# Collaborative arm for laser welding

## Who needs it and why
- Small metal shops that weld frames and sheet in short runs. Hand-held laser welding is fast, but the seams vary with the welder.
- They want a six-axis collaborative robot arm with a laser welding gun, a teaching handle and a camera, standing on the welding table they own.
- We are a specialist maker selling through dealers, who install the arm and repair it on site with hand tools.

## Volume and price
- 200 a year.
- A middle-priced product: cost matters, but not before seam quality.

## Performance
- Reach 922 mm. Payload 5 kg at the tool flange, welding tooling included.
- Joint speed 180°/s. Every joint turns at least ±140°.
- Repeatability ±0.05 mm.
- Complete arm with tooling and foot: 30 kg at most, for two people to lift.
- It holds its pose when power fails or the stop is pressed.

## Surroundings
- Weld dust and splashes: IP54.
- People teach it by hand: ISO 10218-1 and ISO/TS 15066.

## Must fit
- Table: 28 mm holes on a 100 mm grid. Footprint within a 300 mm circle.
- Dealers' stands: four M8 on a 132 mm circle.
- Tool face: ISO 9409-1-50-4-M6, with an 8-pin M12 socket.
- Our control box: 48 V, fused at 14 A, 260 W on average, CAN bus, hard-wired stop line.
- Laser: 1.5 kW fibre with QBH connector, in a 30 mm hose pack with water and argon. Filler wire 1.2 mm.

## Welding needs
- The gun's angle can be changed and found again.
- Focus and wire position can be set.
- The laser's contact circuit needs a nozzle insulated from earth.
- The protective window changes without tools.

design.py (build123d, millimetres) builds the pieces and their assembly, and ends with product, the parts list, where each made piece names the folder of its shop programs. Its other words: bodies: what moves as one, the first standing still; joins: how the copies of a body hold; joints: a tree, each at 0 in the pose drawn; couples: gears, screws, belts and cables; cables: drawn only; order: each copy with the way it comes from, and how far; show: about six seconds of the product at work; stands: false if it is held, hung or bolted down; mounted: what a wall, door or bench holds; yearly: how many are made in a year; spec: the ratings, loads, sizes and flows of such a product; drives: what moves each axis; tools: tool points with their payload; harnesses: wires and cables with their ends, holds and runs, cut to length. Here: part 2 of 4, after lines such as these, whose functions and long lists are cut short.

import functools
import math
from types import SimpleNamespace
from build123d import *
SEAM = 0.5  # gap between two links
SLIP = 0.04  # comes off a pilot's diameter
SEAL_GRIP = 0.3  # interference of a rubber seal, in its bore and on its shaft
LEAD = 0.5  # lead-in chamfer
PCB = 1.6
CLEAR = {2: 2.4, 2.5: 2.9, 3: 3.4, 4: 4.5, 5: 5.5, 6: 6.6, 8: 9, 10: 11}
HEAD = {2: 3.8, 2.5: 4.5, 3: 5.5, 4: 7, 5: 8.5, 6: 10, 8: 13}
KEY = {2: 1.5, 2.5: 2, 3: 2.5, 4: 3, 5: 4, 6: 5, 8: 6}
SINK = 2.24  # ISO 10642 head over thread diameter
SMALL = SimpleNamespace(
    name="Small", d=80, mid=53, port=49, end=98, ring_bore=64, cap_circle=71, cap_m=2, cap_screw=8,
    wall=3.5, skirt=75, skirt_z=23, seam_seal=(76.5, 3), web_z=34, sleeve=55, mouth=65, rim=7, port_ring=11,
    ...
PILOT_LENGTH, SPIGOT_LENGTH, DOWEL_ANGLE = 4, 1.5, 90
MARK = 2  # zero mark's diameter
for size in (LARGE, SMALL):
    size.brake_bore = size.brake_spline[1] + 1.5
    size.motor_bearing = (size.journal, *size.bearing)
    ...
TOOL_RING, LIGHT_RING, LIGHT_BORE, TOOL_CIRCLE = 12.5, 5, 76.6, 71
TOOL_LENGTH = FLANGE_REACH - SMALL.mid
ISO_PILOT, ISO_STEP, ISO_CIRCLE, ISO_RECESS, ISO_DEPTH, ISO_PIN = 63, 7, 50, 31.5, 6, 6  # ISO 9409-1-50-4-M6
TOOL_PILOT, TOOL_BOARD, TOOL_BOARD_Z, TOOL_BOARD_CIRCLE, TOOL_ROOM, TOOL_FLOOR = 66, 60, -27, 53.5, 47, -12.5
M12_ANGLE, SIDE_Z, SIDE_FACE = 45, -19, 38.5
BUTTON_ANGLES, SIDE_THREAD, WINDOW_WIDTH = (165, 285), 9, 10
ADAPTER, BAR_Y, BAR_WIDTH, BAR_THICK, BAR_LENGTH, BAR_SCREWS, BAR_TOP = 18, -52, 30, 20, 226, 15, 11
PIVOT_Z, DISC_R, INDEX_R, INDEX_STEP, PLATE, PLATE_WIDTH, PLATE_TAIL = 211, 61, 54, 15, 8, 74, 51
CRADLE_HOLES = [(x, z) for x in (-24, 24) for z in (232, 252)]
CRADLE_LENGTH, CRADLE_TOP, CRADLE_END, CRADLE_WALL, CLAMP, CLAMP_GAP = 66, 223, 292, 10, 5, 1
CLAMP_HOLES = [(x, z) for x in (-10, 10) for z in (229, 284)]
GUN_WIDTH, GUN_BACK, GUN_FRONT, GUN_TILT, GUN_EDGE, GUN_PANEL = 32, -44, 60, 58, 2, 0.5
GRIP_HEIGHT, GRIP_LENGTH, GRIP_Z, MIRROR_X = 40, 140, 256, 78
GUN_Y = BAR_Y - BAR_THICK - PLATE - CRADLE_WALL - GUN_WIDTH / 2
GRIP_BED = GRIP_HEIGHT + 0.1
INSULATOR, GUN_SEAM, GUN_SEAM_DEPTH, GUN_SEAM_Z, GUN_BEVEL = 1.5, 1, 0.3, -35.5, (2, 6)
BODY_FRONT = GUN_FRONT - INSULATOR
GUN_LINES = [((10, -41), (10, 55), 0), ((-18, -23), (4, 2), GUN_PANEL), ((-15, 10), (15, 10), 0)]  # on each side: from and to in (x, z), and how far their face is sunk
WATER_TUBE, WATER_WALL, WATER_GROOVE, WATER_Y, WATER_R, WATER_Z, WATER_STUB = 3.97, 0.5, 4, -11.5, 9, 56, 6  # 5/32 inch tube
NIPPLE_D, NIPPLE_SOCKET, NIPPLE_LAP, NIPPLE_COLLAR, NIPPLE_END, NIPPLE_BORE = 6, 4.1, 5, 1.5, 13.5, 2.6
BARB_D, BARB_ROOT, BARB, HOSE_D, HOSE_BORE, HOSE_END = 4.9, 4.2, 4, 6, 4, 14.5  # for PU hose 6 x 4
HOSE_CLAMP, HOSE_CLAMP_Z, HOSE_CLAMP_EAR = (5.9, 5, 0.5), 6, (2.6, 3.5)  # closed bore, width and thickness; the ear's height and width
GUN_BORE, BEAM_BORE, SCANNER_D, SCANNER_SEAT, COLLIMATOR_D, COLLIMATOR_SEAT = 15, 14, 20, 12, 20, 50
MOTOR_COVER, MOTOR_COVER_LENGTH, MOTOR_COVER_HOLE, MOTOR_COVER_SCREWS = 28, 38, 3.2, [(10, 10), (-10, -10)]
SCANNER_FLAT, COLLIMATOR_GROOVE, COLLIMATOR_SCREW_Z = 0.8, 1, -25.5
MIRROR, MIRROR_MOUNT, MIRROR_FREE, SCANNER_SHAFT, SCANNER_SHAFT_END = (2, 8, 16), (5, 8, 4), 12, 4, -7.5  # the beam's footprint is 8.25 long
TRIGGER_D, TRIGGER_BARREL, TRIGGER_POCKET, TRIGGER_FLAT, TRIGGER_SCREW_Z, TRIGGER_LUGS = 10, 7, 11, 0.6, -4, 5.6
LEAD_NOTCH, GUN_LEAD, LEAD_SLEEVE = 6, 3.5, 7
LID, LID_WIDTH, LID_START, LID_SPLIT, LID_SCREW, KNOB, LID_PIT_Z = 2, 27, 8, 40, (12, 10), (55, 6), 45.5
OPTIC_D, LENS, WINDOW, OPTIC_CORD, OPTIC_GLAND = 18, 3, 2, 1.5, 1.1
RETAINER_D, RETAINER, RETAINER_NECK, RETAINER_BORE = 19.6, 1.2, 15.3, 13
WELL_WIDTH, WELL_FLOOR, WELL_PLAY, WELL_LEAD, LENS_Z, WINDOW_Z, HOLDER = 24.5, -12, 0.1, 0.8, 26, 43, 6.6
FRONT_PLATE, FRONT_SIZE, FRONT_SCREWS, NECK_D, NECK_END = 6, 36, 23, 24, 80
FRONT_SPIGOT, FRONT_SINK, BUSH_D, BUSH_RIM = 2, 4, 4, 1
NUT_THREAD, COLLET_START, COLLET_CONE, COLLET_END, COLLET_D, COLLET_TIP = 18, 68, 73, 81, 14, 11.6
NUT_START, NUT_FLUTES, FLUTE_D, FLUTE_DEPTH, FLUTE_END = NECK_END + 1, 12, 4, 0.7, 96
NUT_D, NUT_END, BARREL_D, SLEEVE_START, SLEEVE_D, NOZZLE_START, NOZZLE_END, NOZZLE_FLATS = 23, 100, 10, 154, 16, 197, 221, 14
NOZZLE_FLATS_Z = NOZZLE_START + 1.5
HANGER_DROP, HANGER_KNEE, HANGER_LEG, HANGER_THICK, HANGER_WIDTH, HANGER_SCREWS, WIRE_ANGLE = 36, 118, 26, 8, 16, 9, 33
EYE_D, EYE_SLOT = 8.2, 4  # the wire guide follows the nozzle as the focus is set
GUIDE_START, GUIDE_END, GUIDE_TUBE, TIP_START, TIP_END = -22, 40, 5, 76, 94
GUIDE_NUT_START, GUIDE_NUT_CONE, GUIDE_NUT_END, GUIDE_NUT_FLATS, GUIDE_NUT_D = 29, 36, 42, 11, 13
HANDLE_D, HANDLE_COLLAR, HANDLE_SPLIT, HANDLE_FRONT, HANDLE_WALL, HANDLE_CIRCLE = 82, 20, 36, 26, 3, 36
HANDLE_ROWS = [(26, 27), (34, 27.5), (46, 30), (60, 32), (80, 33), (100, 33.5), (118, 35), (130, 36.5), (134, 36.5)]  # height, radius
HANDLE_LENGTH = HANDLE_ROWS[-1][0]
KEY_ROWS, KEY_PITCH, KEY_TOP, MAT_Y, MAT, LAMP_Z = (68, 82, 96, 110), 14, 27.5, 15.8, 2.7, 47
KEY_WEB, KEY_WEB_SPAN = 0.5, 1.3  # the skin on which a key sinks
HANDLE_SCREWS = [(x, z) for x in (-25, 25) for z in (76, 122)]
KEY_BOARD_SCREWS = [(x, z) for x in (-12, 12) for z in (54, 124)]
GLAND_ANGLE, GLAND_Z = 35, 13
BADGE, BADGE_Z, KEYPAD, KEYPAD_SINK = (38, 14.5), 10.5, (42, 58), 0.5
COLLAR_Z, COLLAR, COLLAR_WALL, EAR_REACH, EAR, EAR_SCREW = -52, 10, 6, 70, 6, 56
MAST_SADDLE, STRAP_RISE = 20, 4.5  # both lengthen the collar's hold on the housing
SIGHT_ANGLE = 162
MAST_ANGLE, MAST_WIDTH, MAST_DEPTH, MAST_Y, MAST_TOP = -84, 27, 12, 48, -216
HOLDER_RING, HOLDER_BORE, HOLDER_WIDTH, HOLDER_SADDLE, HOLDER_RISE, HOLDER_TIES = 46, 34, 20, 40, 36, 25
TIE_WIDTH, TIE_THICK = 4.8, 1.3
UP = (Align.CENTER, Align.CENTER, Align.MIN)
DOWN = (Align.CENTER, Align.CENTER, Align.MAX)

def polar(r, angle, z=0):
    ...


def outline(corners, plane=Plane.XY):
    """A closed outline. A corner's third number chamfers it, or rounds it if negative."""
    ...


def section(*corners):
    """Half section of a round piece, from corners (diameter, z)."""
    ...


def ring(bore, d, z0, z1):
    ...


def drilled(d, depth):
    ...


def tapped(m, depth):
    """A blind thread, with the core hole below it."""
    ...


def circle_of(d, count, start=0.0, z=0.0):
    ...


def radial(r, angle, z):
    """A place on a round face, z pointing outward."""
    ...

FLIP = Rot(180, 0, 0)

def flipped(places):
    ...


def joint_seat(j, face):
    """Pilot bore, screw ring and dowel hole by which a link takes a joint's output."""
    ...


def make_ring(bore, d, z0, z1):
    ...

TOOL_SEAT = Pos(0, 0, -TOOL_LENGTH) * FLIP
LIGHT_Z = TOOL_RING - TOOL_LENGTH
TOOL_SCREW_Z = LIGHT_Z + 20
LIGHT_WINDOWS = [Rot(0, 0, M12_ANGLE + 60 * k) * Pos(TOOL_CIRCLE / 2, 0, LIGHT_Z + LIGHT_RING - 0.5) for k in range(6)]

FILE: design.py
TOOL_BOARD_SCREWS = flipped(circle_of(TOOL_BOARD_CIRCLE, 3, M12_ANGLE + 90, TOOL_BOARD_Z))


def tool_screws(z):
    return circle_of(TOOL_CIRCLE, 6, M12_ANGLE + 30, z)


def make_tool_ring():
    with BuildPart() as collar:
        revolve(section((SMALL.pilot, -TOOL_LENGTH), (SMALL.d, -TOOL_LENGTH), (SMALL.d, LIGHT_Z, 0.3), (TOOL_PILOT, LIGHT_Z, 0.3), (TOOL_PILOT, LIGHT_Z - 2), (SMALL.pilot, LIGHT_Z - 2, LEAD)), Axis.Z)
        joint_seat(SMALL, TOOL_SEAT)
        with Locations(*tool_screws(LIGHT_Z)):
            tapped(3, 6.5)
    return collar.part


def make_light_ring():
    """Bedded in clear silicone, which seals it; the flange's screws don't load it."""
    return make_ring(LIGHT_BORE, SMALL.d, LIGHT_Z + 0.1, LIGHT_Z + LIGHT_RING)


def make_tool_flange():
    neck, pilot, back = LIGHT_BORE - 0.1, TOOL_PILOT - SLIP, LIGHT_Z - SPIGOT_LENGTH
    with BuildPart() as flange:
        revolve(section((0, -ISO_DEPTH), (ISO_RECESS, -ISO_DEPTH), (ISO_RECESS, 0, LEAD), (ISO_PILOT, 0, LEAD), (ISO_PILOT, -ISO_STEP), (SMALL.d, -ISO_STEP, LEAD), (SMALL.d, LIGHT_Z + LIGHT_RING, 0.3),
                        (neck, LIGHT_Z + LIGHT_RING), (neck, LIGHT_Z, 0.3), (pilot, LIGHT_Z), (pilot, back, 0.3), (TOOL_BOARD + 1, back), (TOOL_BOARD + 1, TOOL_BOARD_Z),
                        (TOOL_ROOM, TOOL_BOARD_Z), (TOOL_ROOM, TOOL_FLOOR), (0, TOOL_FLOOR)), Axis.Z)
        with Locations(*circle_of(ISO_CIRCLE, 4, 45)):
            tapped(6, 8.5)
        with Locations((ISO_CIRCLE / 2, 0)):
            drilled(ISO_PIN + 0.02, 7)
        with Locations(*tool_screws(-ISO_STEP)):
            drilled(6, -ISO_STEP - TOOL_SCREW_Z)
            drilled(CLEAR[3], TOOL_LENGTH)
        with Locations(*LIGHT_WINDOWS):  # from the lamps to the light ring
            Box(14, WINDOW_WIDTH, 8, align=DOWN, mode=Mode.SUBTRACT)
        with Locations(*TOOL_BOARD_SCREWS):
            tapped(2.5, 5.5)
        with Locations(radial(SIDE_FACE, M12_ANGLE, SIDE_Z)):  # M12 x 1
            drilled(12, SIDE_THREAD)
            drilled(11, 20)
            Cylinder(8, 3, align=UP, mode=Mode.SUBTRACT)
        with Locations(*[radial(SIDE_FACE, angle, SIDE_Z) for angle in BUTTON_ANGLES]):  # M8 x 0.75
            drilled(8, SIDE_THREAD)
            drilled(7.3, 20)
            Cylinder(5.5, 3, align=UP, mode=Mode.SUBTRACT)
        with Locations(radial(SMALL.d / 2, 0, SIDE_Z)):
            drilled(MARK, 0.4)
    return flange.part


TOOL_BOARD_PLACE = Pos(0, 0, TOOL_BOARD_Z) * Rot(0, 0, M12_ANGLE) * FLIP


def make_tool_board():
    with BuildPart() as board:
        with BuildSketch():
            Circle(TOOL_BOARD / 2)
            with Locations(*circle_of(TOOL_BOARD_CIRCLE, 3, -90)):
                Circle(1.35, mode=Mode.SUBTRACT)
        extrude(amount=PCB)
    return board.part


def make_tool_socket():
    """M12 A-coded, IEC 61076-2-101."""
    with BuildPart() as socket:
        revolve(section((0, -7), (12, -7), (12, 0), (15, 0), (15, 9, 0.5), (12, 9), (12, 1.5), (0, 1.5)), Axis.Z)
    return socket.part


def make_button():
    with BuildPart() as button:
        revolve(section((0, -7), (8, -7), (8, 0), (10, 0), (10, 1.5, 0.5), (6, 1.5), (6, 2.2, 0.3), (0, 2.2)), Axis.Z)
    return button.part


PLUG_RISE, PLUG_TAIL, PLUG_RIBS = 27, 29, (19, 21.5, 24, 26.5)


def make_tool_plug():
    with BuildPart() as plug:
        revolve(section((0, 2), (12, 2), (12, 9), (14.5, 9), (14.5, 18, 0.5), (13, 18), (13, PLUG_RISE + 6, -4), (0, PLUG_RISE + 6)), Axis.Z)
        with Locations(radial(0, 0, PLUG_RISE)):
            Cylinder(5, 18, align=UP)
            Cone(4.9, 4, PLUG_TAIL, align=UP)
            add([make_ring(7, 11, z, z + 1) for z in PLUG_RIBS], mode=Mode.SUBTRACT)  # ribbed bend relief
    return plug.part


# ================================================================ standard parts
def make_screw(m, length, head="cap"):
    """ISO 4762 (cap), ISO 7380 (button), ISO 10642 (sunk) or ISO 4026 (set)."""
    shank = [(0, -length), (m, -length, 0.12 * m)]
    top, key, corners = {"cap": (m, KEY[m], [(m, 0), (HEAD[m], 0), (HEAD[m], m, 0.1 * m)]),
                         "button": (0.55 * m, 0.63 * m, [(m, 0), (min(1.9 * m, 10.5), 0), (min(1.9 * m, 10.5), 0.1 * m), (1.5 * m, 0.38 * m), (0.9 * m, 0.55 * m)]),
                         "sunk": (0, 0.63 * m, [(m, (1 - SINK) * m / 2), (SINK * m, 0)]),
                         "set": (0, 0.5 * m, [(m, 0)])}[head]
    with BuildPart() as screw:
        revolve(section(*shank, *corners, (0, top)), Axis.Z)
        with BuildSketch(Plane.XY.offset(top)):
            RegularPolygon(key / 2, 6, major_radius=False)
        extrude(amount=-0.5 * m, mode=Mode.SUBTRACT)
    return screw.part


def make_tapping_screw(length):
    with BuildPart() as screw:
        revolve(section((0, -length), (0.6, -length), (2.9, 2.3 - length), (2.9, 0), (5.5, 0), (5.5, 1.4), (3.6, 2.4), (0, 2.4)), Axis.Z)
        with Locations(Pos(0, 0, 2.4), Pos(0, 0, 2.4) * Rot(0, 0, 90)):
            Box(3, 0.7, 1.3, align=DOWN, mode=Mode.SUBTRACT)
    return screw.part


def make_nut(m, flats, height):
    with BuildPart() as nut:
        revolve(section((m, 0), (1.16 * flats, 0, 0.08 * flats), (1.16 * flats, height, 0.08 * flats), (m, height)), Axis.Z)
        with BuildSketch():
            RegularPolygon(flats / 2, 6, major_radius=False)
        extrude(amount=height, mode=Mode.INTERSECT)
    return nut.part


def make_dowel(d, length):
    with BuildPart() as pin:
        revolve(section((0, 0), (d, 0, 0.1 * d), (d, length, 0.1 * d), (0, length)), Axis.Z)
    return pin.part


# ================================================================ gun bracket
def beside(x, y, z):
    """A place on the bracket, z pointing toward the flange's axis."""
    return Pos(x, y, z) * Rot(-90, 0, 0)


HANDLE_PLACE = Rot(0, 0, M12_ANGLE - 90) * Pos(0, 0, ADAPTER)
BAR_TOP_SCREWS = [(side * BAR_SCREWS / 2, ADAPTER / 2 + side * 2.5) for side in (-1, 1)]
BAR_DOWELS = [(side * 10.5, ADAPTER / 2 - side * 4.5) for side in (-1, 1)]
CRADLE_DOWELS = [(side * 14, 242) for side in (-1, 1)]
BAR_END_HOLE = 6.1  # close on the screws, so that the angle repeats
BAR_END_SCREWS = [(0, PIVOT_Z), (0, PIVOT_Z - INDEX_R)]
PLATE_Y = BAR_Y - BAR_THICK
CRADLE_Y = PLATE_Y - PLATE
CLAMP_Y = GUN_Y - GUN_WIDTH / 2
GUN_DOWEL = beside(0, CRADLE_Y - CRADLE_WALL, GRIP_Z)  # sets the gun along its bed
STOP_SCREW = beside(polar(INDEX_R, -45)[0], CRADLE_Y, PIVOT_Z + polar(INDEX_R, -45)[1]) * FLIP


def make_adapter():
    r, side = SMALL.d / 2 + 1, 17
    with BuildPart() as adapter:
        extrude(outline([(-r, -side), (-BAR_WIDTH / 2, BAR_Y), (BAR_WIDTH / 2, BAR_Y), (r + side, 0, -6), (side, r), (-side, r), (-r, side)]), ADAPTER)
        revolve(section((0, 0), (ISO_RECESS - SLIP, 0), (ISO_RECESS - SLIP, -3, LEAD), (0, -3)), Axis.Z)  # ISO 9409-1-50-4-M6
        with Locations(*circle_of(ISO_CIRCLE, 4, 45, ADAPTER)):
            drilled(11, ADAPTER / 2)
            drilled(CLEAR[6], ADAPTER)
        with Locations(Pos(ISO_CIRCLE / 2, 0, 0) * FLIP):
            drilled(ISO_PIN, 6)
        with Locations(*circle_of(HANDLE_CIRCLE, 4, 0, ADAPTER)):
            tapped(4, 9.5)
        with Locations(*[beside(x, BAR_Y, z) * FLIP for x, z in BAR_TOP_SCREWS]):
            tapped(6, 16)
        with Locations(*[beside(x, BAR_Y, z) * FLIP for x, z in BAR_DOWELS]):
            drilled(5, 8)
    return adapter.part


def make_side_bar():
    with BuildPart() as bar:
        extrude(outline([(BAR_Y, 0), (BAR_Y, BAR_LENGTH), (PLATE_Y, BAR_LENGTH), (PLATE_Y, 60), (BAR_Y - BAR_TOP, ADAPTER), (BAR_Y - BAR_TOP, 0, -3)], Plane.YZ), BAR_WIDTH / 2, both=True)
        with Locations(*[beside(x, BAR_Y, z) for x, z in BAR_TOP_SCREWS]):
            drilled(CLEAR[6], BAR_THICK)
        with Locations(*[beside(x, BAR_Y, z) for x, z in BAR_DOWELS]):
            drilled(5.02, BAR_THICK)
        with Locations(*[beside(x, BAR_Y, z) for x, z in BAR_END_SCREWS]):
            drilled(BAR_END_HOLE, BAR_THICK)
            drilled(11, 7)
    return bar.part


def make_angle_plate():
    """Turns on the middle screw and is locked by the second one, in steps. All through holes are M6."""
    with BuildPart() as plate:
        with BuildSketch(Plane((0, PLATE_Y, PIVOT_Z), (1, 0, 0), (0, -1, 0))) as shape:
            Circle(DISC_R)
            Polygon((-2 * DISC_R, -40), (0, -2 * DISC_R), (2 * DISC_R, -40), (0, 32), align=None, mode=Mode.INTERSECT)
            Rectangle(PLATE_WIDTH, PLATE_TAIL, align=(Align.CENTER, Align.MIN))
            fillet([v for v in shape.vertices() if abs(v.Y) < 20], 7)
            fillet(shape.vertices().group_by(Axis.Y)[-1], 2)
            with Locations((0, 0), *[polar(INDEX_R, -90 + INDEX_STEP * k) for k in range(-4, 5)], *[(x, z - PIVOT_Z) for x, z in CRADLE_HOLES]):
                Circle(3, mode=Mode.SUBTRACT)
        extrude(amount=PLATE)
        with Locations(*[beside(x, CRADLE_Y, z) * FLIP for x, z in CRADLE_DOWELS]):
            drilled(4.02, 5.5)
    return plate.part


def make_cradle():
    with BuildPart() as cradle:
        with Locations(beside(0, CRADLE_Y, (CRADLE_TOP + CRADLE_END) / 2)):
            Box(CRADLE_LENGTH, CRADLE_END - CRADLE_TOP, CRADLE_WALL + GUN_WIDTH - CLAMP_GAP, align=DOWN)
        fillet(cradle.edges().filter_by(Axis.Y), 2)
        with Locations((0, GUN_Y, GRIP_Z)):
            Box(2 * CRADLE_LENGTH, GUN_WIDTH, GRIP_BED, mode=Mode.SUBTRACT)
        with Locations(*[beside(x, CLAMP_Y, z) * FLIP for x, z in CRADLE_HOLES]):
            drilled(11, GUN_WIDTH + 4.5)
            drilled(CLEAR[6], GUN_WIDTH + CRADLE_WALL)
        with Locations(*[beside(x, CLAMP_Y + CLAMP_GAP, z) * FLIP for x, z in CLAMP_HOLES]):
            tapped(4, 12)
        with Locations(GUN_DOWEL * FLIP, *[beside(x, CRADLE_Y, z) for x, z in CRADLE_DOWELS]):
            drilled(4, 5)
    return cradle.part


def make_clamp_plate():
    with BuildPart() as plate:
        with BuildSketch():
            RectangleRounded(CRADLE_LENGTH, CRADLE_END - CRADLE_TOP, 2)
            with Locations(*[(x, z - (CRADLE_TOP + CRADLE_END) / 2) for x, z in CLAMP_HOLES]):
                Circle(CLEAR[4] / 2, mode=Mode.SUBTRACT)
        extrude(amount=CLAMP)
    return plate.part


# ================================================================ gun; the mirror is at the origin, z runs along the barrel, x to the top
GUN_TOP = GUN_WIDTH / 2
GRIP = Rot(0, GUN_TILT - 180, 0)
GRIP_END = GRIP * Pos(0, 0, GRIP_LENGTH)
FRONT_HOLES = [(x * FRONT_SCREWS / 2, y * FRONT_SCREWS / 2) for x in (-1, 1) for y in (-1, 1)]
SCANNER_SCREW = radial(GUN_WIDTH / 2, -90, GUN_BACK + SCANNER_SEAT / 2)
COLLIMATOR_SCREW = GRIP_END * radial(GUN_WIDTH / 2, -90, COLLIMATOR_SCREW_Z)
CUFF_SCREWS = [Pos(x, 0, 0) * radial(GUN_WIDTH / 2, -90, -11) for x in (-14.5, 14.5)]
GRIP_DOWEL = GRIP * radial(GUN_WIDTH / 2, 90, MIRROR_X)
GAS_PORT = radial(GUN_WIDTH / 2, -90, 53.5)
TRIGGER = GRIP * radial(GRIP_HEIGHT / 2, 0, 32)
TRIGGER_LEAD = TRIGGER * Pos(TRIGGER_LUGS / 2, 0, 0) * radial(GUN_WIDTH / 2, -90, -(TRIGGER_BARREL + TRIGGER_POCKET) / 2 + 0.1)
TRIGGER_SCREW = TRIGGER * radial(GUN_WIDTH / 2, -90, TRIGGER_SCREW_Z)
SCANNER_LEAD = radial(SCANNER_D / 2, -90, GUN_BACK - LEAD_NOTCH / 2)
SCANNER_SLEEVE = SCANNER_LEAD * Pos(0, 0, LEAD_SLEEVE + 0.2)
EYE = Pos(-HANGER_DROP, 0, HANGER_KNEE) * Rot(0, WIRE_ANGLE, 0) * Pos(-HANGER_LEG, 0, 0)


def on_top(spot, height=0.0):
    return [Pos(0, side * spot[1], 0) * radial(GUN_TOP + height, 0, spot[0]) for side in (-1, 1)]


def water_path():
    """A U along the grip's far side, past the collimator and back."""
    end = GRIP_LENGTH + WATER_STUB
    with BuildLine() as path:
        Line((WATER_R, WATER_Y, end), (WATER_R, WATER_Y, WATER_Z))
        ThreePointArc((WATER_R, WATER_Y, WATER_Z), (0, WATER_Y, WATER_Z - WATER_R), (-WATER_R, WATER_Y, WATER_Z))
        Line((-WATER_R, WATER_Y, WATER_Z), (-WATER_R, WATER_Y, end))
    return path.wire()


WATER_PORTS = [Pos(side * WATER_R, WATER_Y, GRIP_LENGTH + WATER_STUB) for side in (1, -1)]


def make_water_tube():
    """Potted into the grip with heat-conducting epoxy."""
    path = water_path()
    with BuildPart() as tube:
        with BuildSketch(WATER_PORTS[0]):
            Circle(WATER_TUBE / 2)
            Circle(WATER_TUBE / 2 - WATER_WALL, mode=Mode.SUBTRACT)
        sweep(path=path)
    return tube.part


def make_water_nipple():
    """Soldered onto the tube, whose end is at z = 0. The hose is clamped behind its barb."""
    barb_z = NIPPLE_END - BARB
    with BuildPart() as nipple:
        revolve(section((NIPPLE_SOCKET, -NIPPLE_LAP), (NIPPLE_D, -NIPPLE_LAP), (NIPPLE_D, NIPPLE_COLLAR), (BARB_ROOT, NIPPLE_COLLAR), (BARB_ROOT, barb_z), (BARB_D, barb_z),
                        (BARB_D, barb_z + LEAD), (HOSE_BORE, NIPPLE_END), (NIPPLE_BORE, NIPPLE_END), (NIPPLE_BORE, 0), (NIPPLE_SOCKET, 0)), Axis.Z)
    return nipple.part


def make_water_hose_end():
    """The end of a water hose, swollen over the nipple's barb."""
    barb_z, stretched, swollen = NIPPLE_END - BARB, HOSE_D + 0.15, HOSE_D + 0.6
    with BuildPart() as hose:
        revolve(section((HOSE_BORE, NIPPLE_COLLAR), (stretched, NIPPLE_COLLAR), (stretched, barb_z - 1), (swollen, barb_z), (HOSE_D, NIPPLE_END), (HOSE_D, HOSE_END),
                        (HOSE_BORE, HOSE_END), (HOSE_BORE, NIPPLE_END), (BARB_D - 0.2, barb_z), (HOSE_BORE, barb_z)), Axis.Z)
    return hose.part


def make_hose_clamp():
    (bore, width, thick), (rise, ear) = HOSE_CLAMP, HOSE_CLAMP_EAR
    with BuildPart() as clamp:
        with BuildSketch():
            Circle(bore / 2 + thick)
            with Locations((bore / 2 + rise / 2, 0)):
                RectangleRounded(rise, ear, 2 * thick)
                RectangleRounded(rise - 2 * thick, ear - 2 * thick, thick, mode=Mode.SUBTRACT)
            Circle(bore / 2, mode=Mode.SUBTRACT)
        extrude(amount=width / 2, both=True)
    return clamp.part


def water_groove():
    path = water_path()
    with BuildPart() as groove:
        with BuildSketch(WATER_PORTS[0]):
            SlotCenterPoint((0, -WATER_GROOVE), (0, 0), WATER_GROOVE)
        sweep(path=path)
    return groove.part


def optic_well():
    """Its mouth widens at 30 degrees, which leads the tongue and its O-ring in."""
    with BuildPart() as well:
        with BuildSketch(Plane.YZ.offset(WELL_FLOOR)):
            RectangleRounded(WELL_WIDTH, HOLDER + WELL_PLAY, 3)
        extrude(amount=GUN_TOP - WELL_FLOOR - WELL_MOUTH)
        extrude(well.faces().sort_by(Axis.X)[-1], WELL_MOUTH, taper=-30)
    return well.part


WELL_MOUTH = WELL_LEAD / math.tan(math.radians(30))


def make_gun_body():
    groove, well = water_groove(), optic_well()
    with BuildPart() as body:
        with BuildSketch(Plane.XZ) as side:
            with Locations((0, GUN_BACK)):
                Rectangle(GUN_WIDTH, BODY_FRONT - GUN_BACK, align=(Align.CENTER, Align.MIN))
            Rectangle(GRIP_HEIGHT, GRIP_LENGTH, rotation=180 - GUN_TILT, align=(Align.CENTER, Align.MIN))
            Polygon((GUN_TOP, GUN_BACK), (GUN_TOP, GUN_BACK + GUN_BEVEL[1]), (GUN_TOP - GUN_BEVEL[0], GUN_BACK), align=None, mode=Mode.SUBTRACT)  # down to the motor cover
            fillet([v for v in side.vertices() if abs(v.X + GUN_TOP) < 0.01 and GUN_BACK + 1 < v.Y < BODY_FRONT - 1], 4.2)
        extrude(amount=GUN_WIDTH / 2, both=True)
        chamfer([e for f in body.faces().filter_by(Axis.Y) for e in f.edges()], GUN_EDGE)
        for side in (-1, 1):  # sunk panels where the grip meets the body, and the lines along each side
            panel = outline([(-23, -25, -4), (6, -25, -2.5), (6, 5, -2.5), (-17, 5, -2.5), (-23, 1, -2.5)], Plane.XZ.offset(side * GUN_WIDTH / 2))
            extrude(panel, GUN_PANEL, both=True, mode=Mode.SUBTRACT)
            for start, end, sunk in GUN_LINES:
                with BuildSketch(Plane.XZ.offset(side * GUN_WIDTH / 2)):
                    SlotCenterPoint((Vector(start) + Vector(end)) / 2, end, GUN_SEAM)
                extrude(amount=sunk + GUN_SEAM_DEPTH, both=True, mode=Mode.SUBTRACT)
        extrude(outline([(-9, 14, -2.5), (8, 14, -2.5), (8, 55, -2.5), (-9, 55, -2.5)], Plane.XZ.offset(-GUN_WIDTH / 2)), GUN_PANEL, both=True, mode=Mode.SUBTRACT)  # takes the label
        with Locations((GUN_TOP, 0, GUN_SEAM_Z)):
            Box(2 * GUN_SEAM_DEPTH, GUN_WIDTH, GUN_SEAM, mode=Mode.SUBTRACT)
        add(GRIP * groove, mode=Mode.SUBTRACT)
        with Locations(GRIP_DOWEL):
            drilled(4.02, 5.5)
        with Locations((0, 0, BODY_FRONT)):  # beam path
            drilled(GUN_BORE, BODY_FRONT - GUN_BACK)
        with Locations(GRIP_END):
            drilled(BEAM_BORE, GRIP_LENGTH)
            drilled(COLLIMATOR_D + 0.03, COLLIMATOR_SEAT)
        with Locations(Pos(0, 0, GUN_BACK) * FLIP):
            drilled(SCANNER_D + 0.03, SCANNER_SEAT)
        with Locations(*[(0, 0, z + HOLDER / 2) for z in (LENS_Z, WINDOW_Z)]):  # a well each for lens and window, shut by its own lid
            add(well, mode=Mode.SUBTRACT)
        with Locations(*on_top(LID_SCREW), *[Pos(x, y, GUN_BACK) * FLIP for x, y in MOTOR_COVER_SCREWS]):
            tapped(2.5, 6)
        with Locations(*on_top(KNOB), *[Pos(x, y, BODY_FRONT) for x, y in FRONT_HOLES]):
            tapped(3, 6.5)
        with Locations(SCANNER_SCREW, COLLIMATOR_SCREW):
            drilled(4, 10)
        with Locations(GAS_PORT):
            drilled(5, 12)
        with Locations(TRIGGER):
            drilled(TRIGGER_D, TRIGGER_POCKET)
        with Locations(TRIGGER_SCREW):
            drilled(3, GUN_WIDTH / 2)
        with Locations(TRIGGER_LEAD):
            drilled(GUN_LEAD + 0.5, GUN_WIDTH / 2)
            drilled(LEAD_NOTCH, LEAD_SLEEVE)
        with Locations(*[GRIP_END * at for at in CUFF_SCREWS]):
            tapped(3, 5)
    return body.part

def make_motor_cover():
    back = GUN_BACK - MOTOR_COVER_LENGTH
    with BuildPart() as cover:
        with BuildSketch(Plane.XY.offset(back)):
            RectangleRounded(MOTOR_COVER, MOTOR_COVER, 2)
        extrude(amount=MOTOR_COVER_LENGTH)
        with Locations((0, 0, GUN_BACK)):
            drilled(SCANNER_D + 1, MOTOR_COVER_LENGTH - 4)
        with Locations(*[Pos(x, y, back) * FLIP for x, y in MOTOR_COVER_SCREWS]):
            drilled(5, 3)
            drilled(MOTOR_COVER_HOLE, MOTOR_COVER_LENGTH)
        with BuildSketch(Plane.YZ.offset(MOTOR_COVER / 2)):
            with Locations((-6, back + 12), (6, back + 12)):
                SlotOverall(18, 3.2, rotation=90)
        extrude(amount=-0.8, mode=Mode.SUBTRACT)
        with Locations((0, -MOTOR_COVER / 2, GUN_BACK)):  # the scanner's lead
            Box(LEAD_NOTCH, 12, LEAD_NOTCH, align=DOWN, mode=Mode.SUBTRACT)
    return cover.part


def make_optic_holder(start, end, spot, m, optic_z, glass, pits=()):
    """A lid with a tongue that holds a glass in the beam, under a pressed ring."""
    with BuildPart() as holder:
        with BuildSketch(Plane.YZ.offset(GUN_TOP)):
            with Locations((0, (start + end) / 2)):
                Rectangle(LID_WIDTH, end - start - 0.3)
        extrude(amount=LID)
        with BuildSketch(Plane.YZ.offset(GUN_TOP)):
            with Locations((0, optic_z + HOLDER / 2)):
                RectangleRounded(WELL_WIDTH - WELL_PLAY, HOLDER, 3)
        extrude(amount=WELL_FLOOR + 0.5 - GUN_TOP)
        chamfer(holder.edges().group_by(Axis.X)[0], LEAD)
        with Locations((0, 0, optic_z + HOLDER)):
            drilled(RETAINER_D, OPTIC_GLAND + RETAINER + 0.2)
            drilled(OPTIC_D + 0.1, OPTIC_GLAND + RETAINER + glass)
            drilled(OPTIC_D - 3, HOLDER)
        with Locations(*on_top(spot, LID)):
            drilled(CLEAR[m], LID)
        for z in pits:
            with Locations(radial(GUN_TOP + LID, 0, z)):
                drilled(MARK, 1.5)
    return holder.part


def make_lens_holder():
    return make_optic_holder(LID_START, LID_SPLIT, LID_SCREW, 2.5, LENS_Z, LENS)


def make_window_drawer():
    return make_optic_holder(LID_SPLIT, BODY_FRONT, KNOB, 3, WINDOW_Z, WINDOW, [LID_PIT_Z])


def make_optic_retainer():
    """Pressed into the tongue, onto the glass. The O-ring that keeps the gas in is stretched on its neck."""
    d, top = RETAINER_D + 0.09, RETAINER + OPTIC_GLAND - 0.1
    with BuildPart() as retainer:
        revolve(section((RETAINER_BORE, 0), (d, 0), (d, RETAINER), (RETAINER_NECK, RETAINER), (RETAINER_NECK, top), (RETAINER_BORE, top)), Axis.Z)
    return retainer.part


def make_optic(thickness):
    with BuildPart() as glass:
        Cylinder(OPTIC_D / 2, thickness, align=UP)
    return glass.part


def make_thumb_screw():
    with BuildPart() as screw:
        revolve(section((0, -6), (3, -6, 0.3), (3, 0), (6, 0), (6, 2), (10, 2), (10, 6, 0.6), (0, 6)), Axis.Z)
    return screw.part


def make_scanner():
    """The set screw clocks it by its flat; the driver's offset then centres the pilot beam in the nozzle.
    Shaft and mount end behind the mirror's face and outside the beam."""
    with BuildPart() as scanner:
        revolve(section((0, GUN_BACK - 28), (SCANNER_D, GUN_BACK - 28), (SCANNER_D, GUN_BACK + SCANNER_SEAT, LEAD), (SCANNER_SHAFT, GUN_BACK + SCANNER_SEAT),
                        (SCANNER_SHAFT, SCANNER_SHAFT_END), (0, SCANNER_SHAFT_END)), Axis.Z)
        with Locations(Rot(0, GUN_TILT / 2, 0)):
            Box(*MIRROR, align=(Align.MIN, Align.CENTER, Align.CENTER))
            with Locations((0, 0, -MIRROR_FREE / 2)):
                Box(*MIRROR_MOUNT, align=(Align.MIN, Align.CENTER, Align.MAX))
        with Locations(radial(SCANNER_D / 2 - SCANNER_FLAT, -90, GUN_BACK + SCANNER_SEAT / 2)):
            Box(5, SCANNER_D, 2, align=UP, mode=Mode.SUBTRACT)
    return scanner.part


def make_collimator():
    with BuildPart() as collimator:
        revolve(section((0, 4 - COLLIMATOR_SEAT), (14, 4 - COLLIMATOR_SEAT), (14, -COLLIMATOR_SEAT), (COLLIMATOR_D, -COLLIMATOR_SEAT, LEAD), (COLLIMATOR_D, 14), (10, 26), (0, 26)), Axis.Z)
        revolve(ring(COLLIMATOR_D - 2 * COLLIMATOR_GROOVE, COLLIMATOR_D + 1, COLLIMATOR_SCREW_Z - 2.1, COLLIMATOR_SCREW_Z + 2.1), Axis.Z, mode=Mode.SUBTRACT)  # takes the set screw
    return collimator.part


def make_lead_sleeve():
    with BuildPart() as sleeve:
        revolve(section((GUN_LEAD - 0.1, -LEAD_SLEEVE), (LEAD_NOTCH + SEAL_GRIP, -LEAD_SLEEVE, LEAD), (LEAD_NOTCH + SEAL_GRIP, 0), (GUN_LEAD - 0.1, 0)), Axis.Z)
    return sleeve.part


def make_trigger():
    """Soldered to its lead outside the grip, pushed in without turning, and held by a set screw on its flat."""
    barrel = TRIGGER_D - 0.1
    with BuildPart() as trigger:
        revolve(section((0, -TRIGGER_BARREL), (barrel, -TRIGGER_BARREL, 0.3), (barrel, 0), (15, 0), (15, 5, -2), (0, 5)), Axis.Z)
        with Locations(radial(TRIGGER_D / 2 - TRIGGER_FLAT, -90, TRIGGER_SCREW_Z)):
            Box(3.2, TRIGGER_D, 2, align=UP, mode=Mode.SUBTRACT)
        with Locations(*circle_of(TRIGGER_LUGS, 2, 0, -TRIGGER_BARREL)):  # solder lugs
            Box(2.4, 0.8, 3.2, align=DOWN)
    return trigger.part


def make_gas_elbow():
    with BuildPart() as elbow:
        revolve(section((0, -4), (5, -4), (5, 0), (8, 0), (8, 16, -2), (0, 16)), Axis.Z)
        with Locations(radial(0, 0, 11.5)):
            Cylinder(3.8, 15, align=UP)
            Cylinder(1.25, 15, align=UP, mode=Mode.SUBTRACT)
        with Locations((0, 0, 13)):
            drilled(2.8, 17)
    return elbow.part


def make_insulator():
    """Keeps the gun's front off the earthed body, and centres it."""
    spigot = GUN_BORE - SLIP
    with BuildPart() as plate:
        with BuildSketch(Plane.XY.offset(BODY_FRONT)):
            RectangleRounded(GUN_WIDTH, GUN_WIDTH, 3)
            with Locations(*FRONT_HOLES):
                Circle(CLEAR[3] / 2, mode=Mode.SUBTRACT)
        extrude(amount=INSULATOR)
        revolve(section((0, BODY_FRONT - FRONT_SPIGOT), (spigot, BODY_FRONT - FRONT_SPIGOT, LEAD), (spigot, GUN_FRONT + FRONT_SPIGOT, LEAD), (0, GUN_FRONT + FRONT_SPIGOT)), Axis.Z)
        with Locations((0, 0, GUN_FRONT + FRONT_SPIGOT)):
            drilled(BARREL_D + 1, 10)
    return plate.part


def make_insulating_bush():
    shank = FRONT_PLATE - FRONT_SINK - 0.1
    with BuildPart() as bush:
        revolve(section((3.1, -shank), (BUSH_D - 0.1, -shank), (BUSH_D - 0.1, 0), (6.3, 0), (6.3, BUSH_RIM), (3.1, BUSH_RIM)), Axis.Z)
    return bush.part


def make_front_plate():
    """Left bare: the contact circuit runs from the nozzle through it to the clip on the hanger. Its screws sit in insulating bushes."""
    half, lug, tip, face = FRONT_SIZE / 2, HANGER_WIDTH / 2, -HANGER_DROP - 5, GUN_FRONT + FRONT_PLATE
    with BuildPart() as plate:
        extrude(outline([(half, -half, -3), (half, half, -3), (-half, half, -3), (-half - 8, lug, -7), (tip, lug, -2), (tip, -lug, -2), (-half - 8, -lug, -7), (-half, -half, -3)],
                        Plane.XY.offset(GUN_FRONT)), FRONT_PLATE)
        revolve(section((0, face), (NECK_D, face), (NECK_D, NECK_END, LEAD), (0, NECK_END)), Axis.Z)
        with Locations((0, 0, NECK_END)):  # M18 x 1, and the floor on which the collet stands
            drilled(NUT_THREAD, NECK_TAP)
            drilled(NUT_THREAD - 1, NECK_END - COLLET_START)
            drilled(BARREL_D + 0.02, NECK_END - GUN_FRONT)
        with Locations(Pos(0, 0, GUN_FRONT) * FLIP):
            drilled(GUN_BORE, FRONT_SPIGOT + 0.5)
        with Locations(*[Pos(x, y, face) for x, y in FRONT_HOLES]):
            drilled(6.5, FRONT_SINK)
            drilled(BUSH_D, FRONT_PLATE)
        with Locations(*hanger_screws(face)):
            drilled(CLEAR[3], FRONT_PLATE)
    return plate.part


def hanger_screws(z):
    return [Pos(-HANGER_DROP, side * HANGER_SCREWS / 2, z) for side in (-1, 1)]


BARREL_START, BARREL_BORE, NOZZLE_THREAD, WIRE_GROOVE, NECK_TAP, COLLET_SLIT = 62, 6.5, 12, 1.5, 9, 1
BARREL_TAP, BARREL_SHANK = NOZZLE_START - NOZZLE_THREAD - 2, BARREL_D - SLIP


def make_barrel():
    """Slides in the collet, without turning, to set the focus."""
    with BuildPart() as barrel:
        revolve(section((BARREL_BORE, BARREL_START), (BARREL_SHANK, BARREL_START, 0.7), (BARREL_SHANK, SLEEVE_START), (SLEEVE_D, SLEEVE_START, 1.5), (SLEEVE_D, NOZZLE_START, LEAD),
                        (BARREL_D, NOZZLE_START), (BARREL_D, BARREL_TAP), (9, BARREL_TAP), (9, BARREL_TAP - 2), (BARREL_BORE, BARREL_TAP - 2.5)), Axis.Z)
    return barrel.part


def make_collet():
    """Slit from end to end; the nut's cone closes it on the barrel."""
    with BuildPart() as collet:
        revolve(section((BARREL_SHANK, COLLET_START), (COLLET_D, COLLET_START), (COLLET_D, COLLET_CONE), (COLLET_TIP, COLLET_END), (BARREL_SHANK, COLLET_END)), Axis.Z)
        with Locations((COLLET_D / 2, 0, COLLET_START)):
            Box(COLLET_D, COLLET_SLIT, COLLET_END - COLLET_START, align=UP, mode=Mode.SUBTRACT)
    return collet.part


def nut_flutes(z):
    return circle_of(NUT_D + FLUTE_D - 2 * FLUTE_DEPTH, NUT_FLUTES, 15, z)


def make_lock_nut():
    bore, neck = BARREL_D + 0.1, NUT_THREAD - 1.4
    cone_end = COLLET_CONE + (COLLET_END - COLLET_CONE) * (COLLET_D - bore) / (COLLET_D - COLLET_TIP)
    with BuildPart() as nut:
        revolve(section((COLLET_D, COLLET_CONE), (NUT_THREAD, COLLET_CONE, 0.7), (NUT_THREAD, NUT_START - 2), (neck, NUT_START - 2), (neck, NUT_START),
                        (NUT_D, NUT_START, 1), (NUT_D, NUT_END, 1.5), (bore, NUT_END), (bore, cone_end)), Axis.Z)
        with Locations(*nut_flutes(FLUTE_END)):
            drilled(FLUTE_D, FLUTE_END - NUT_START)
    return nut.part


def make_nozzle():
    start = NOZZLE_START - NOZZLE_THREAD
    with BuildPart() as nozzle:
        revolve(section((6, start), (BARREL_D, start, 0.7), (BARREL_D, NOZZLE_START - 2), (8.6, NOZZLE_START - 2), (8.6, NOZZLE_START), (SLEEVE_D, NOZZLE_START), (SLEEVE_D, NOZZLE_START + 5),
                        (6.5, NOZZLE_END - 5), (6.5, NOZZLE_END, 0.5), (3.5, NOZZLE_END), (3.5, NOZZLE_START + 10.5), (6, NOZZLE_START + 10)), Axis.Z)
        with Locations(*[radial(NOZZLE_FLATS / 2, angle, NOZZLE_FLATS_Z) for angle in (0, 180)]):  # spanner flats
            Box(SLEEVE_D, SLEEVE_D, 2, align=(Align.MAX, Align.CENTER, Align.MIN), mode=Mode.SUBTRACT)
        with Locations(EYE * Pos(WIRE_GROOVE / 2, 0, TIP_END - 2)):  # the groove in which the filler wire runs into the focus
            Box(8, WIRE_GROOVE, 20, align=(Align.MAX, Align.CENTER, Align.MIN), mode=Mode.SUBTRACT)
    return nozzle.part


def make_hanger():
    half, top = HANGER_THICK / 2, GUN_FRONT + FRONT_PLATE
    mitre = half * math.tan(math.radians(45 - WIRE_ANGLE / 2))
    near, far = [(EYE * Pos(-9, 0, z)).position for z in (-half, half)]
    with BuildPart() as hanger:
        extrude(outline([(-HANGER_DROP - half, top), (-HANGER_DROP + half, top), (-HANGER_DROP + half, HANGER_KNEE + mitre, -14), (far.X, far.Z, -2), (near.X, near.Z, -2),
                         (-HANGER_DROP - half, HANGER_KNEE - mitre, -6)], Plane.XZ), HANGER_WIDTH / 2, both=True)
        with BuildSketch(EYE):
            SlotCenterToCenter(EYE_SLOT, EYE_D)
        extrude(amount=half + 0.1, both=True, mode=Mode.SUBTRACT)
        with Locations(*flipped(hanger_screws(top))):
            tapped(3, 7.5)
    return hanger.part


GUIDE_SEAT, TIP_THREAD, TIP_MOUTH = 8, 6, 3.1
STUD_NOSE, STUD_NOSE_D, GUIDE_NUT_TAP, GUIDE_NUT_CORE, GUIDE_NUT_HOLE = 2.5, 6.4, 8.5, 6.8, 5.2


def make_guide_stud():
    """Threaded M8 up to its plain nose; two nuts set how far the tip reaches."""
    shoulder = GUIDE_END - STUD_NOSE
    with BuildPart() as stud:
        revolve(section((3, GUIDE_START), (8, GUIDE_START, 0.9), (8, shoulder - (8 - STUD_NOSE_D) / 2), (STUD_NOSE_D, shoulder), (STUD_NOSE_D, GUIDE_END),
                        (GUIDE_TUBE + 0.1, GUIDE_END), (GUIDE_TUBE + 0.1, GUIDE_END - GUIDE_SEAT), (3, GUIDE_END - GUIDE_SEAT)), Axis.Z)
    return stud.part


def make_guide_nut():
    """A cap nut from hexagon bar; its floor tightens on the stud's nose."""
    with BuildPart() as nut:
        with BuildSketch(Plane.XY.offset(GUIDE_NUT_START)):
            RegularPolygon(GUIDE_NUT_FLATS / 2, 6, major_radius=False)
        extrude(amount=GUIDE_NUT_END - GUIDE_NUT_START)
        revolve(section((GUIDE_NUT_HOLE, GUIDE_NUT_START), (GUIDE_NUT_D, GUIDE_NUT_START, 1.5), (GUIDE_NUT_D, GUIDE_NUT_CONE), (8, GUIDE_NUT_END), (GUIDE_NUT_HOLE, GUIDE_NUT_END)), Axis.Z, mode=Mode.INTERSECT)
        with Locations(Pos(0, 0, GUIDE_NUT_START) * FLIP):
            drilled(8, GUIDE_NUT_TAP)
            drilled(GUIDE_NUT_CORE, GUIDE_END - GUIDE_NUT_START)
    return nut.part


def make_guide_tube():
    with BuildPart() as tube:
        revolve(ring(3, GUIDE_TUBE, GUIDE_END - GUIDE_SEAT, TIP_START), Axis.Z)
        with Locations((0, 0, TIP_START)):  # M4 x 0.5
            drilled(4, TIP_THREAD + 1)
            drilled(3.5, TIP_THREAD + 2.5)
    return tube.part


def make_wire_tip():
    """A 60 degree cone, wider than the guide's bore, leads the wire in."""
    back = TIP_START - TIP_THREAD
    with BuildPart() as tip:
        revolve(section((1.6, back + (TIP_MOUTH - 1.6) / 2 / math.tan(math.radians(30))), (TIP_MOUTH, back), (4, back, 0.3), (4, TIP_START - 1.5), (3.3, TIP_START - 1.5), (3.3, TIP_START), (GUIDE_TUBE, TIP_START),
                        (GUIDE_TUBE, TIP_END - 10), (2.8, TIP_END), (1.6, TIP_END)), Axis.Z)
    return tip.part


COUPLING_START, COUPLING_END = -52, -13


def make_conduit_coupling():
    with BuildPart() as coupling:
        revolve(section((3, COUPLING_START), (9, COUPLING_START), (9, COUPLING_END), (3, COUPLING_END)), Axis.Z)
        for z, length in ((COUPLING_START + 1, 11), (COUPLING_END - 23, 23)):
            with BuildSketch(Plane.XY.offset(z)):
                RegularPolygon(6, 6, major_radius=False)
                Circle(1.5, mode=Mode.SUBTRACT)
            extrude(amount=length)
        with Locations((0, 0, COUPLING_END)):
            drilled(8, COUPLING_END - GUIDE_START)
    return coupling.part


def make_contact_clip():
    """Its jaws close on the hanger at the origin; the handles point to -x."""
    jaw, nose, pivot = HANGER_WIDTH / 2, 2, -28
    with BuildPart() as clip:
        for side in (-1, 1):
            extrude(outline([(8, side * jaw), (8, side * (jaw + 3)), (-25, side * (jaw + 6)), (-88, side * 15), (-88, side * 8), (-25, side * (jaw - 1)), (-10, side * jaw)]), 12, both=True)
        extrude(outline([(nose, -9), (nose, 9), (-16, 10), (-88, 9, -5), (-88, -9, -5), (-16, -10)], Plane.XZ), 20, both=True, mode=Mode.INTERSECT)
        with Locations((pivot, 0, 0)):
            Cylinder(jaw + 0.5, 15)
        with Locations((nose, 0, 0)):  # each jaw is a channel with toothed edges
            Box(30, 2 * jaw + 4, 14, mode=Mode.SUBTRACT)
        with Locations(*[Pos(nose - 2.5 - 4 * k, side * jaw, 0) * Rot(0, 0, 45) for k in range(3) for side in (-1, 1)]):
            Box(1.8, 1.8, 24, mode=Mode.SUBTRACT)
        with Locations(*[(pivot, side * (jaw + 3), z) for side in (-1, 1) for z in (-10, 10)]):  # dimples over the rivet
            Cylinder(2, 2, mode=Mode.SUBTRACT)
        with Locations(*[(-80 + 3 * k, 0, side * 10) for k in range(9) for side in (-1, 1)]):  # ribs on the handles
            Box(1.5, 40, 3.2, mode=Mode.SUBTRACT)
    return clip.part


CUFF_LAP, CUFF_LENGTH, CUFF_D, CUFF_WALL = 22, 46, 36, 2.5
PACK_D, CUFF_NECK, CUFF_TIE_Z = 30, 62, 56  # under the hose pack's tape


def make_hose_cuff():
    """A tie closes its slit neck on the hose pack, so that the pack's pull goes into the grip and not into the fibre."""
    with BuildPart() as cuff:
        for grow, mode in ((2 * CUFF_WALL, Mode.ADD), (0.5, Mode.SUBTRACT)):
            with BuildSketch(Plane.XY.offset(-CUFF_LAP)):
                RectangleRounded(GRIP_HEIGHT + grow, GUN_WIDTH + grow, 2 + grow / 2)
            extrude(amount=CUFF_LAP, mode=mode)
            with BuildSketch():
                RectangleRounded(GRIP_HEIGHT + grow, GUN_WIDTH + grow, 2 + grow / 2)
            with BuildSketch(Plane.XY.offset(CUFF_LENGTH)):
                RectangleRounded(CUFF_D - 5 + grow, CUFF_D - 5 + grow, (CUFF_D - 7 + grow) / 2)
            loft(mode=mode)
        revolve(ring(PACK_D - 0.5, CUFF_D - 0.5, CUFF_LENGTH - 1, CUFF_NECK), Axis.Z)
        with Locations(*[Pos(0, 0, CUFF_LENGTH + 2) * Rot(0, 0, angle) for angle in (0, 60, 120)]):
            Box(2 * CUFF_D, 2, CUFF_NECK, align=UP, mode=Mode.SUBTRACT)
        with Locations(*CUFF_SCREWS):  # pads that bear on the grip
            Cylinder(3.4, 1, align=UP)
            Cylinder(CLEAR[3] / 2, CUFF_WALL, align=UP, mode=Mode.SUBTRACT)
    return cuff.part


def make_cuff_tie():
    with BuildPart() as tie:
        revolve(ring(CUFF_D - 0.5, CUFF_D - 0.5 + 2 * TIE_THICK, -TIE_WIDTH / 2, TIE_WIDTH / 2), Axis.Z)
        with Locations(radial(CUFF_D / 2, -150, 0)):
            Box(TIE_WIDTH, 8, 5, align=UP)
    return tie.part


# ================================================================ teaching handle; the keys look along +y
def handle_body(wall=0):
    """Round at the back, flattened under the keys."""
    front, loops = HANDLE_FRONT - wall, []
    for z, r in HANDLE_ROWS:
        points = [polar(r - wall, -90 + 15 * k, z) for k in range(24)]
        points = [Vector(x, y / (1 + (max(y, 0) / front) ** 8) ** 0.125, z) for x, y, z in points]
        loops.append(Wire([Edge.make_spline(points, periodic=True, parameters=list(range(25)))]))
    return Solid.make_loft(loops)


def key_outlines(y, grow=0.0):
    """Two wide keys, two rows of three (one of them round), two wide keys."""
    with BuildSketch(Plane.XZ.offset(-y)) as keys:
        with Locations(*WIDE_KEYS):
            Rectangle(16.5 + 2 * grow, 10.5 + 2 * grow)
        corners = keys.vertices().sort_by_distance((0, KEYS_MID, 0))
        fillet(corners[-4:], 7 + grow)  # they follow the keypad's corners
        fillet(corners[:-4], 1.5 + grow)
        with Locations(*SMALL_KEYS[1:]):
            RectangleRounded(9.5 + 2 * grow, 8.5 + 2 * grow, 2 + grow)
        with Locations(SMALL_KEYS[0]):
            Circle(5 + grow)
    return keys.sketch


WIDE_KEYS = [(x, z) for z in KEY_ROWS[::3] for x in (9.5, -9.5)]
SMALL_KEYS = [(x, z) for z in KEY_ROWS[1:3] for x in (KEY_PITCH, 0, -KEY_PITCH)]
KEYS_MID, MAT_SIZE = sum(KEY_ROWS) / 4, (41, 58)
GLAND = radial(HANDLE_D / 2, GLAND_ANGLE, GLAND_Z)


@functools.cache
def handle_shell():
    return handle_body() - (handle_body(HANDLE_WALL) & Box(100, 100, HANDLE_LENGTH - HANDLE_WALL, align=UP, mode=Mode.PRIVATE))


def cover_zone():
    return outline([(0, HANDLE_SPLIT), (50, HANDLE_SPLIT), (50, 150), (-50, 150), (-50, HANDLE_LENGTH - HANDLE_WALL - 1), (0, HANDLE_LENGTH - HANDLE_WALL - 1)], Plane.YZ)


def make_handle():
    neck_z = HANDLE_ROWS[0][0]
    shell, skin = handle_shell(), handle_body(HANDLE_WALL / 2)
    with BuildPart() as bosses:
        with Locations(*[beside(x, 1, z) for x, z in HANDLE_SCREWS]):
            Box(13, 10, 7, align=DOWN)
        add(skin, mode=Mode.INTERSECT)
    with BuildPart() as handle:
        revolve(section((0, 0), (HANDLE_D, 0), (HANDLE_D, HANDLE_COLLAR, -6), (58, neck_z + 2), (45, neck_z + 2), (45, neck_z - 1), (0, neck_z - 1)), Axis.Z)
        with BuildSketch(Plane.XZ.offset(-HANDLE_D / 2 - 0.5)):  # pad for the maker's badge
            with Locations((0, BADGE_Z)):
                RectangleRounded(*BADGE, 1.5)
        extrude(amount=6)
        revolve(section((0, 4), (HANDLE_D - 2 * HANDLE_WALL, 4), (HANDLE_D - 2 * HANDLE_WALL, HANDLE_COLLAR - 1.5, -3), (57, neck_z - 1), (0, neck_z - 1)), Axis.Z, mode=Mode.SUBTRACT)
        add(shell)
        add(bosses.part)
        extrude(cover_zone(), 50, both=True, mode=Mode.SUBTRACT)
        with Locations(*[beside(x, 0, z) for x, z in HANDLE_SCREWS]):
            drilled(3.2, 5)
        with Locations(*[beside(x, -3, z) for x, z in HANDLE_SCREWS]):
            drilled(6.2, 40)
        with Locations(*circle_of(HANDLE_CIRCLE, 4, 45, 4)):
            drilled(CLEAR[4], 4)
        with Locations(GLAND):
            drilled(7, 6)
    return handle.part


def make_handle_cover():
    shell, skin = handle_shell(), handle_body(HANDLE_WALL / 2)
    with BuildPart() as bosses:
        with Locations(*[beside(x, 0, z) for x, z in HANDLE_SCREWS]):
            Cylinder(3.6, 30, align=UP)
        with Locations(*[beside(x, MAT_Y, z) for x, z in KEY_BOARD_SCREWS]):
            Cylinder(3.2, 10, align=UP)
        with Locations(beside(0, MAT_Y + MAT, KEYS_MID)):
            Box(MAT_SIZE[0] + 2, MAT_SIZE[1] + 2, 10, align=UP)
        add(skin, mode=Mode.INTERSECT)
    with BuildPart() as keypad:  # the sunk field round the keys
        with BuildSketch(Plane.XZ.offset(-MAT_Y)):
            with Locations((0, KEYS_MID)):
                RectangleRounded(*KEYPAD, 10)
        extrude(amount=-20)
        add(handle_body(KEYPAD_SINK), mode=Mode.SUBTRACT)
    with BuildPart() as cover:
        add(shell)
        extrude(cover_zone(), 50, both=True, mode=Mode.INTERSECT)
        add(bosses.part)
        add(keypad.part, mode=Mode.SUBTRACT)
        extrude(key_outlines(MAT_Y, 0.3), -20, mode=Mode.SUBTRACT)
        with BuildSketch(Plane.XZ.offset(-MAT_Y)):
            with Locations((0, LAMP_Z)):
                SlotOverall(15, 4)
        extrude(amount=-20, mode=Mode.SUBTRACT)
        with Locations(*[beside(x, 0, z) * FLIP for x, z in HANDLE_SCREWS]):
            drilled(2.3, 8)
        with Locations(*[beside(x, MAT_Y, z) * FLIP for x, z in KEY_BOARD_SCREWS]):
            drilled(2.3, 7)
    return cover.part


def make_lamp_window():
    with BuildPart() as window:
        with BuildSketch():
            SlotOverall(14.9, 3.9)
        extrude(amount=3)
    return window.part


def make_key_mat():
    with BuildPart() as mat:
        with BuildSketch(Plane.XZ.offset(-MAT_Y)):
            with Locations((0, KEYS_MID)):
                RectangleRounded(*MAT_SIZE, 3)
        extrude(amount=-MAT)
        extrude(key_outlines(MAT_Y), MAT_Y - KEY_TOP)
        fillet(mat.edges().group_by(Axis.Y)[-1], 0.8)
        extrude(key_outlines(MAT_Y, KEY_WEB_SPAN), KEY_WEB - MAT, mode=Mode.SUBTRACT)  # each key hangs on a web over its switch
    return mat.part


KEY_BOARD_PLACE = beside(0, MAT_Y - PCB, KEYS_MID)


def make_key_board():
    with BuildPart() as board:
        extrude(outline([(-20.5, -39.5, -2), (20.5, -39.5, -2), (20.5, 30), (16, 46, -2), (-16, 46, -2), (-20.5, 30)]), PCB)
        with Locations(*[(x, KEYS_MID - z, PCB) for x, z in KEY_BOARD_SCREWS]):
            drilled(3.2, PCB)
    return board.part


def make_strain_relief():
    with BuildPart() as bush:
        revolve(section((4.4, -5), (9, -5), (9, -3.4), (7, -3.4), (7, 0), (10, 0), (10, 2), (7, 7), (4.4, 7)), Axis.Z)
    return bush.part


# ================================================================ camera; the mast stands on +y
def collar_half():
    with BuildSketch(Plane.XY.offset(COLLAR_Z)) as half:
        Circle(SMALL.d / 2 + COLLAR_WALL)
        Rectangle(2 * EAR_REACH, 2 * EAR + CLAMP_GAP)
        with Locations((0, CLAMP_GAP / 2)):
            Rectangle(200, 100, align=(Align.CENTER, Align.MIN), mode=Mode.INTERSECT)
    return half.sketch


def collar_holes():
    """It grips the housing and stands clear of the turning tool ring."""
    with Locations((0, 0, COLLAR_Z + COLLAR)):
        drilled(SMALL.d, COLLAR + MAST_SADDLE)
        drilled(SMALL.d + 2, COLLAR_Z + COLLAR + TOOL_LENGTH + SEAM)
    with Locations(*ear_screws(EAR + CLAMP_GAP)):
        drilled(CLEAR[4], 2 * EAR)


def ear_screws(y):
    return [beside(side * EAR_SCREW, y, COLLAR_Z + COLLAR / 2) for side in (-1, 1)]


def make_collar_strap():
    with BuildPart() as strap:
        extrude(collar_half(), COLLAR)
        revolve(Rot(0, 0, 30) * ring(SMALL.d, SMALL.d + 2 * COLLAR_WALL, COLLAR_Z - STRAP_RISE, COLLAR_Z), Axis.Z, 120)
        collar_holes()
    return strap.part


def make_camera_mast():
    with BuildPart() as mast:
        extrude(collar_half(), COLLAR)
        with Locations((0, MAST_Y + 6, COLLAR_Z)):
            Box(MAST_WIDTH + 26, 24, COLLAR, align=(Align.CENTER, Align.MAX, Align.MIN))
        with BuildSketch(Plane.XY.offset(MAST_TOP)):
            with Locations((0, MAST_Y + MAST_DEPTH / 2)):
                RectangleRounded(MAST_WIDTH, MAST_DEPTH, 1)
        extrude(amount=COLLAR_Z + COLLAR - MAST_TOP)
        with Locations((0, MAST_Y, COLLAR_Z)):
            Box(MAST_WIDTH / 2, MAST_DEPTH, MAST_SADDLE, align=(Align.CENTER, Align.MAX, Align.MAX))
        collar_holes()
        with Locations(radial(SMALL.d / 2 + COLLAR_WALL, SIGHT_ANGLE, COLLAR_Z + COLLAR / 2)):  # sight hole over the joint's seam
            drilled(3, COLLAR_WALL + 1)
    return mast.part


CAMERA_HEAD = Pos(0, 86, -162) * Rot(-36, 0, 0)
CLIP_WIDTH, CLIP_FRONT, CLIP_BACK, CLIP_LIP, CLIP_KNUCKLE, CAMERA_SEAM = 25, 76, MAST_Y - 4, 9, 17, 0.6


def make_webcam():
    with BuildPart() as head:
        with BuildSketch(Plane.XY.offset(-10)):
            SlotOverall(68, 29)
        extrude(amount=20)
        fillet(head.edges().group_by(Axis.Z)[0], 8)
        fillet(head.edges().group_by(Axis.Z)[-1], 1.5)
        with BuildSketch(Plane.XY.offset(10)):
            with Locations((-6, 0)):
                SlotOverall(32, 15)
        extrude(amount=-0.8, mode=Mode.SUBTRACT)
        with Locations((-13, 0, 10)):
            drilled(9, 3)
        with BuildSketch(Plane.XY.offset(7.5)):  # seam of the face plate
            SlotOverall(70, 31)
            SlotOverall(67, 28, mode=Mode.SUBTRACT)
        extrude(amount=CAMERA_SEAM, mode=Mode.SUBTRACT)
    with BuildPart() as camera:  # the clip lies over the mast's top, and its arm hangs down in front
        extrude(outline([(CLIP_BACK, MAST_TOP + CLIP_LIP), (CLIP_BACK, MAST_TOP - 7, -3), (CLIP_FRONT, MAST_TOP - 7, -4), (CLIP_FRONT, MAST_TOP + CLIP_LIP), (CLIP_FRONT + 9, -168), (CLIP_FRONT - 2, -168),
                         (CLIP_FRONT - 10, MAST_TOP + CLIP_LIP), (MAST_Y + MAST_DEPTH, MAST_TOP + CLIP_LIP), (MAST_Y + MAST_DEPTH, MAST_TOP), (MAST_Y, MAST_TOP), (MAST_Y, MAST_TOP + CLIP_LIP)], Plane.YZ),
                CLIP_WIDTH / 2, both=True)
        with Locations(*[(side * CLIP_KNUCKLE / 2, CLIP_FRONT, MAST_TOP - 7) for side in (-1, 1)]):  # the hinge's knuckle
            Box(CAMERA_SEAM, 16, 14, mode=Mode.SUBTRACT)
        with Locations((0, CLIP_FRONT, MAST_TOP), (0, CLIP_FRONT + 7, -178)):  # seams at both ends of the arm
            Box(CLIP_WIDTH, 2.5, CAMERA_SEAM, mode=Mode.SUBTRACT)
        add(CAMERA_HEAD * head.part)
    return camera.part


def make_camera_tie():
    length = CLIP_FRONT - CLIP_BACK
    with BuildPart() as tie:
        with BuildSketch():
            RectangleRounded(MAST_WIDTH + 2, length + 2, 1.5)
            with Locations((MAST_WIDTH / 2 + 2, length / 2 - 3)):
                Rectangle(4, 5)
                Rectangle(42, 1, align=(Align.MIN, Align.CENTER))
            RectangleRounded(MAST_WIDTH, length, 0.5, mode=Mode.SUBTRACT)
        extrude(amount=1.25, both=True)
    return tie.part


# ================================================================ hose holders; z runs along the tube, x away from it
SADDLE_WIDTH, SADDLE_RISE, HOLDER_STEM, HOLDER_LUG, HOLDER_NUT = 26, 6, 18, 12, 3
STEM_END = SADDLE_RISE + 0.3 - HOLDER_RISE
LUG_SCREW = beside(HOLDER_RING / 2 + 5, HOLDER_LUG / 2, 0)
STEM_SCREW = beside(STEM_END + 5.5, HOLDER_STEM / 2, 0)


def holder_half(side):
    """Half of the ring in which the hose pack slides, about the ring's middle. Two screws hold the halves together."""
    with BuildPart() as half:
        with BuildSketch():
            Rectangle(-STEM_END, HOLDER_STEM, align=(Align.MAX, Align.CENTER))
            Circle(HOLDER_RING / 2)
        extrude(amount=HOLDER_WIDTH / 2, both=True)
        with BuildSketch(Plane.XZ):
            with Locations((HOLDER_RING / 2 + 3, 0)):
                RectangleRounded(16, HOLDER_WIDTH + 10, 4)
        extrude(amount=HOLDER_LUG / 2, both=True)
        Cylinder(HOLDER_BORE / 2, 100, mode=Mode.SUBTRACT)
        with Locations(*[beside(6 * k, 0, -HOLDER_WIDTH / 2) for k in range(-2, 3)]):  # notches for the fingers
            Cylinder(2, 60, mode=Mode.SUBTRACT)
        with Locations(LUG_SCREW, STEM_SCREW):
            drilled(CLEAR[4], HOLDER_RING)
        with Locations(STEM_SCREW):
            Cylinder(4.2, 10, align=UP, mode=Mode.SUBTRACT)
        with BuildSketch(STEM_SCREW * Pos(0, 0, HOLDER_NUT - HOLDER_STEM)):
            RegularPolygon(3.65, 6, major_radius=False)
        extrude(amount=-15, mode=Mode.SUBTRACT)
        split(bisect_by=Plane.XZ, keep=Keep.BOTTOM if side > 0 else Keep.TOP)
    return half.part


def make_holder_cap():
    return holder_half(1)
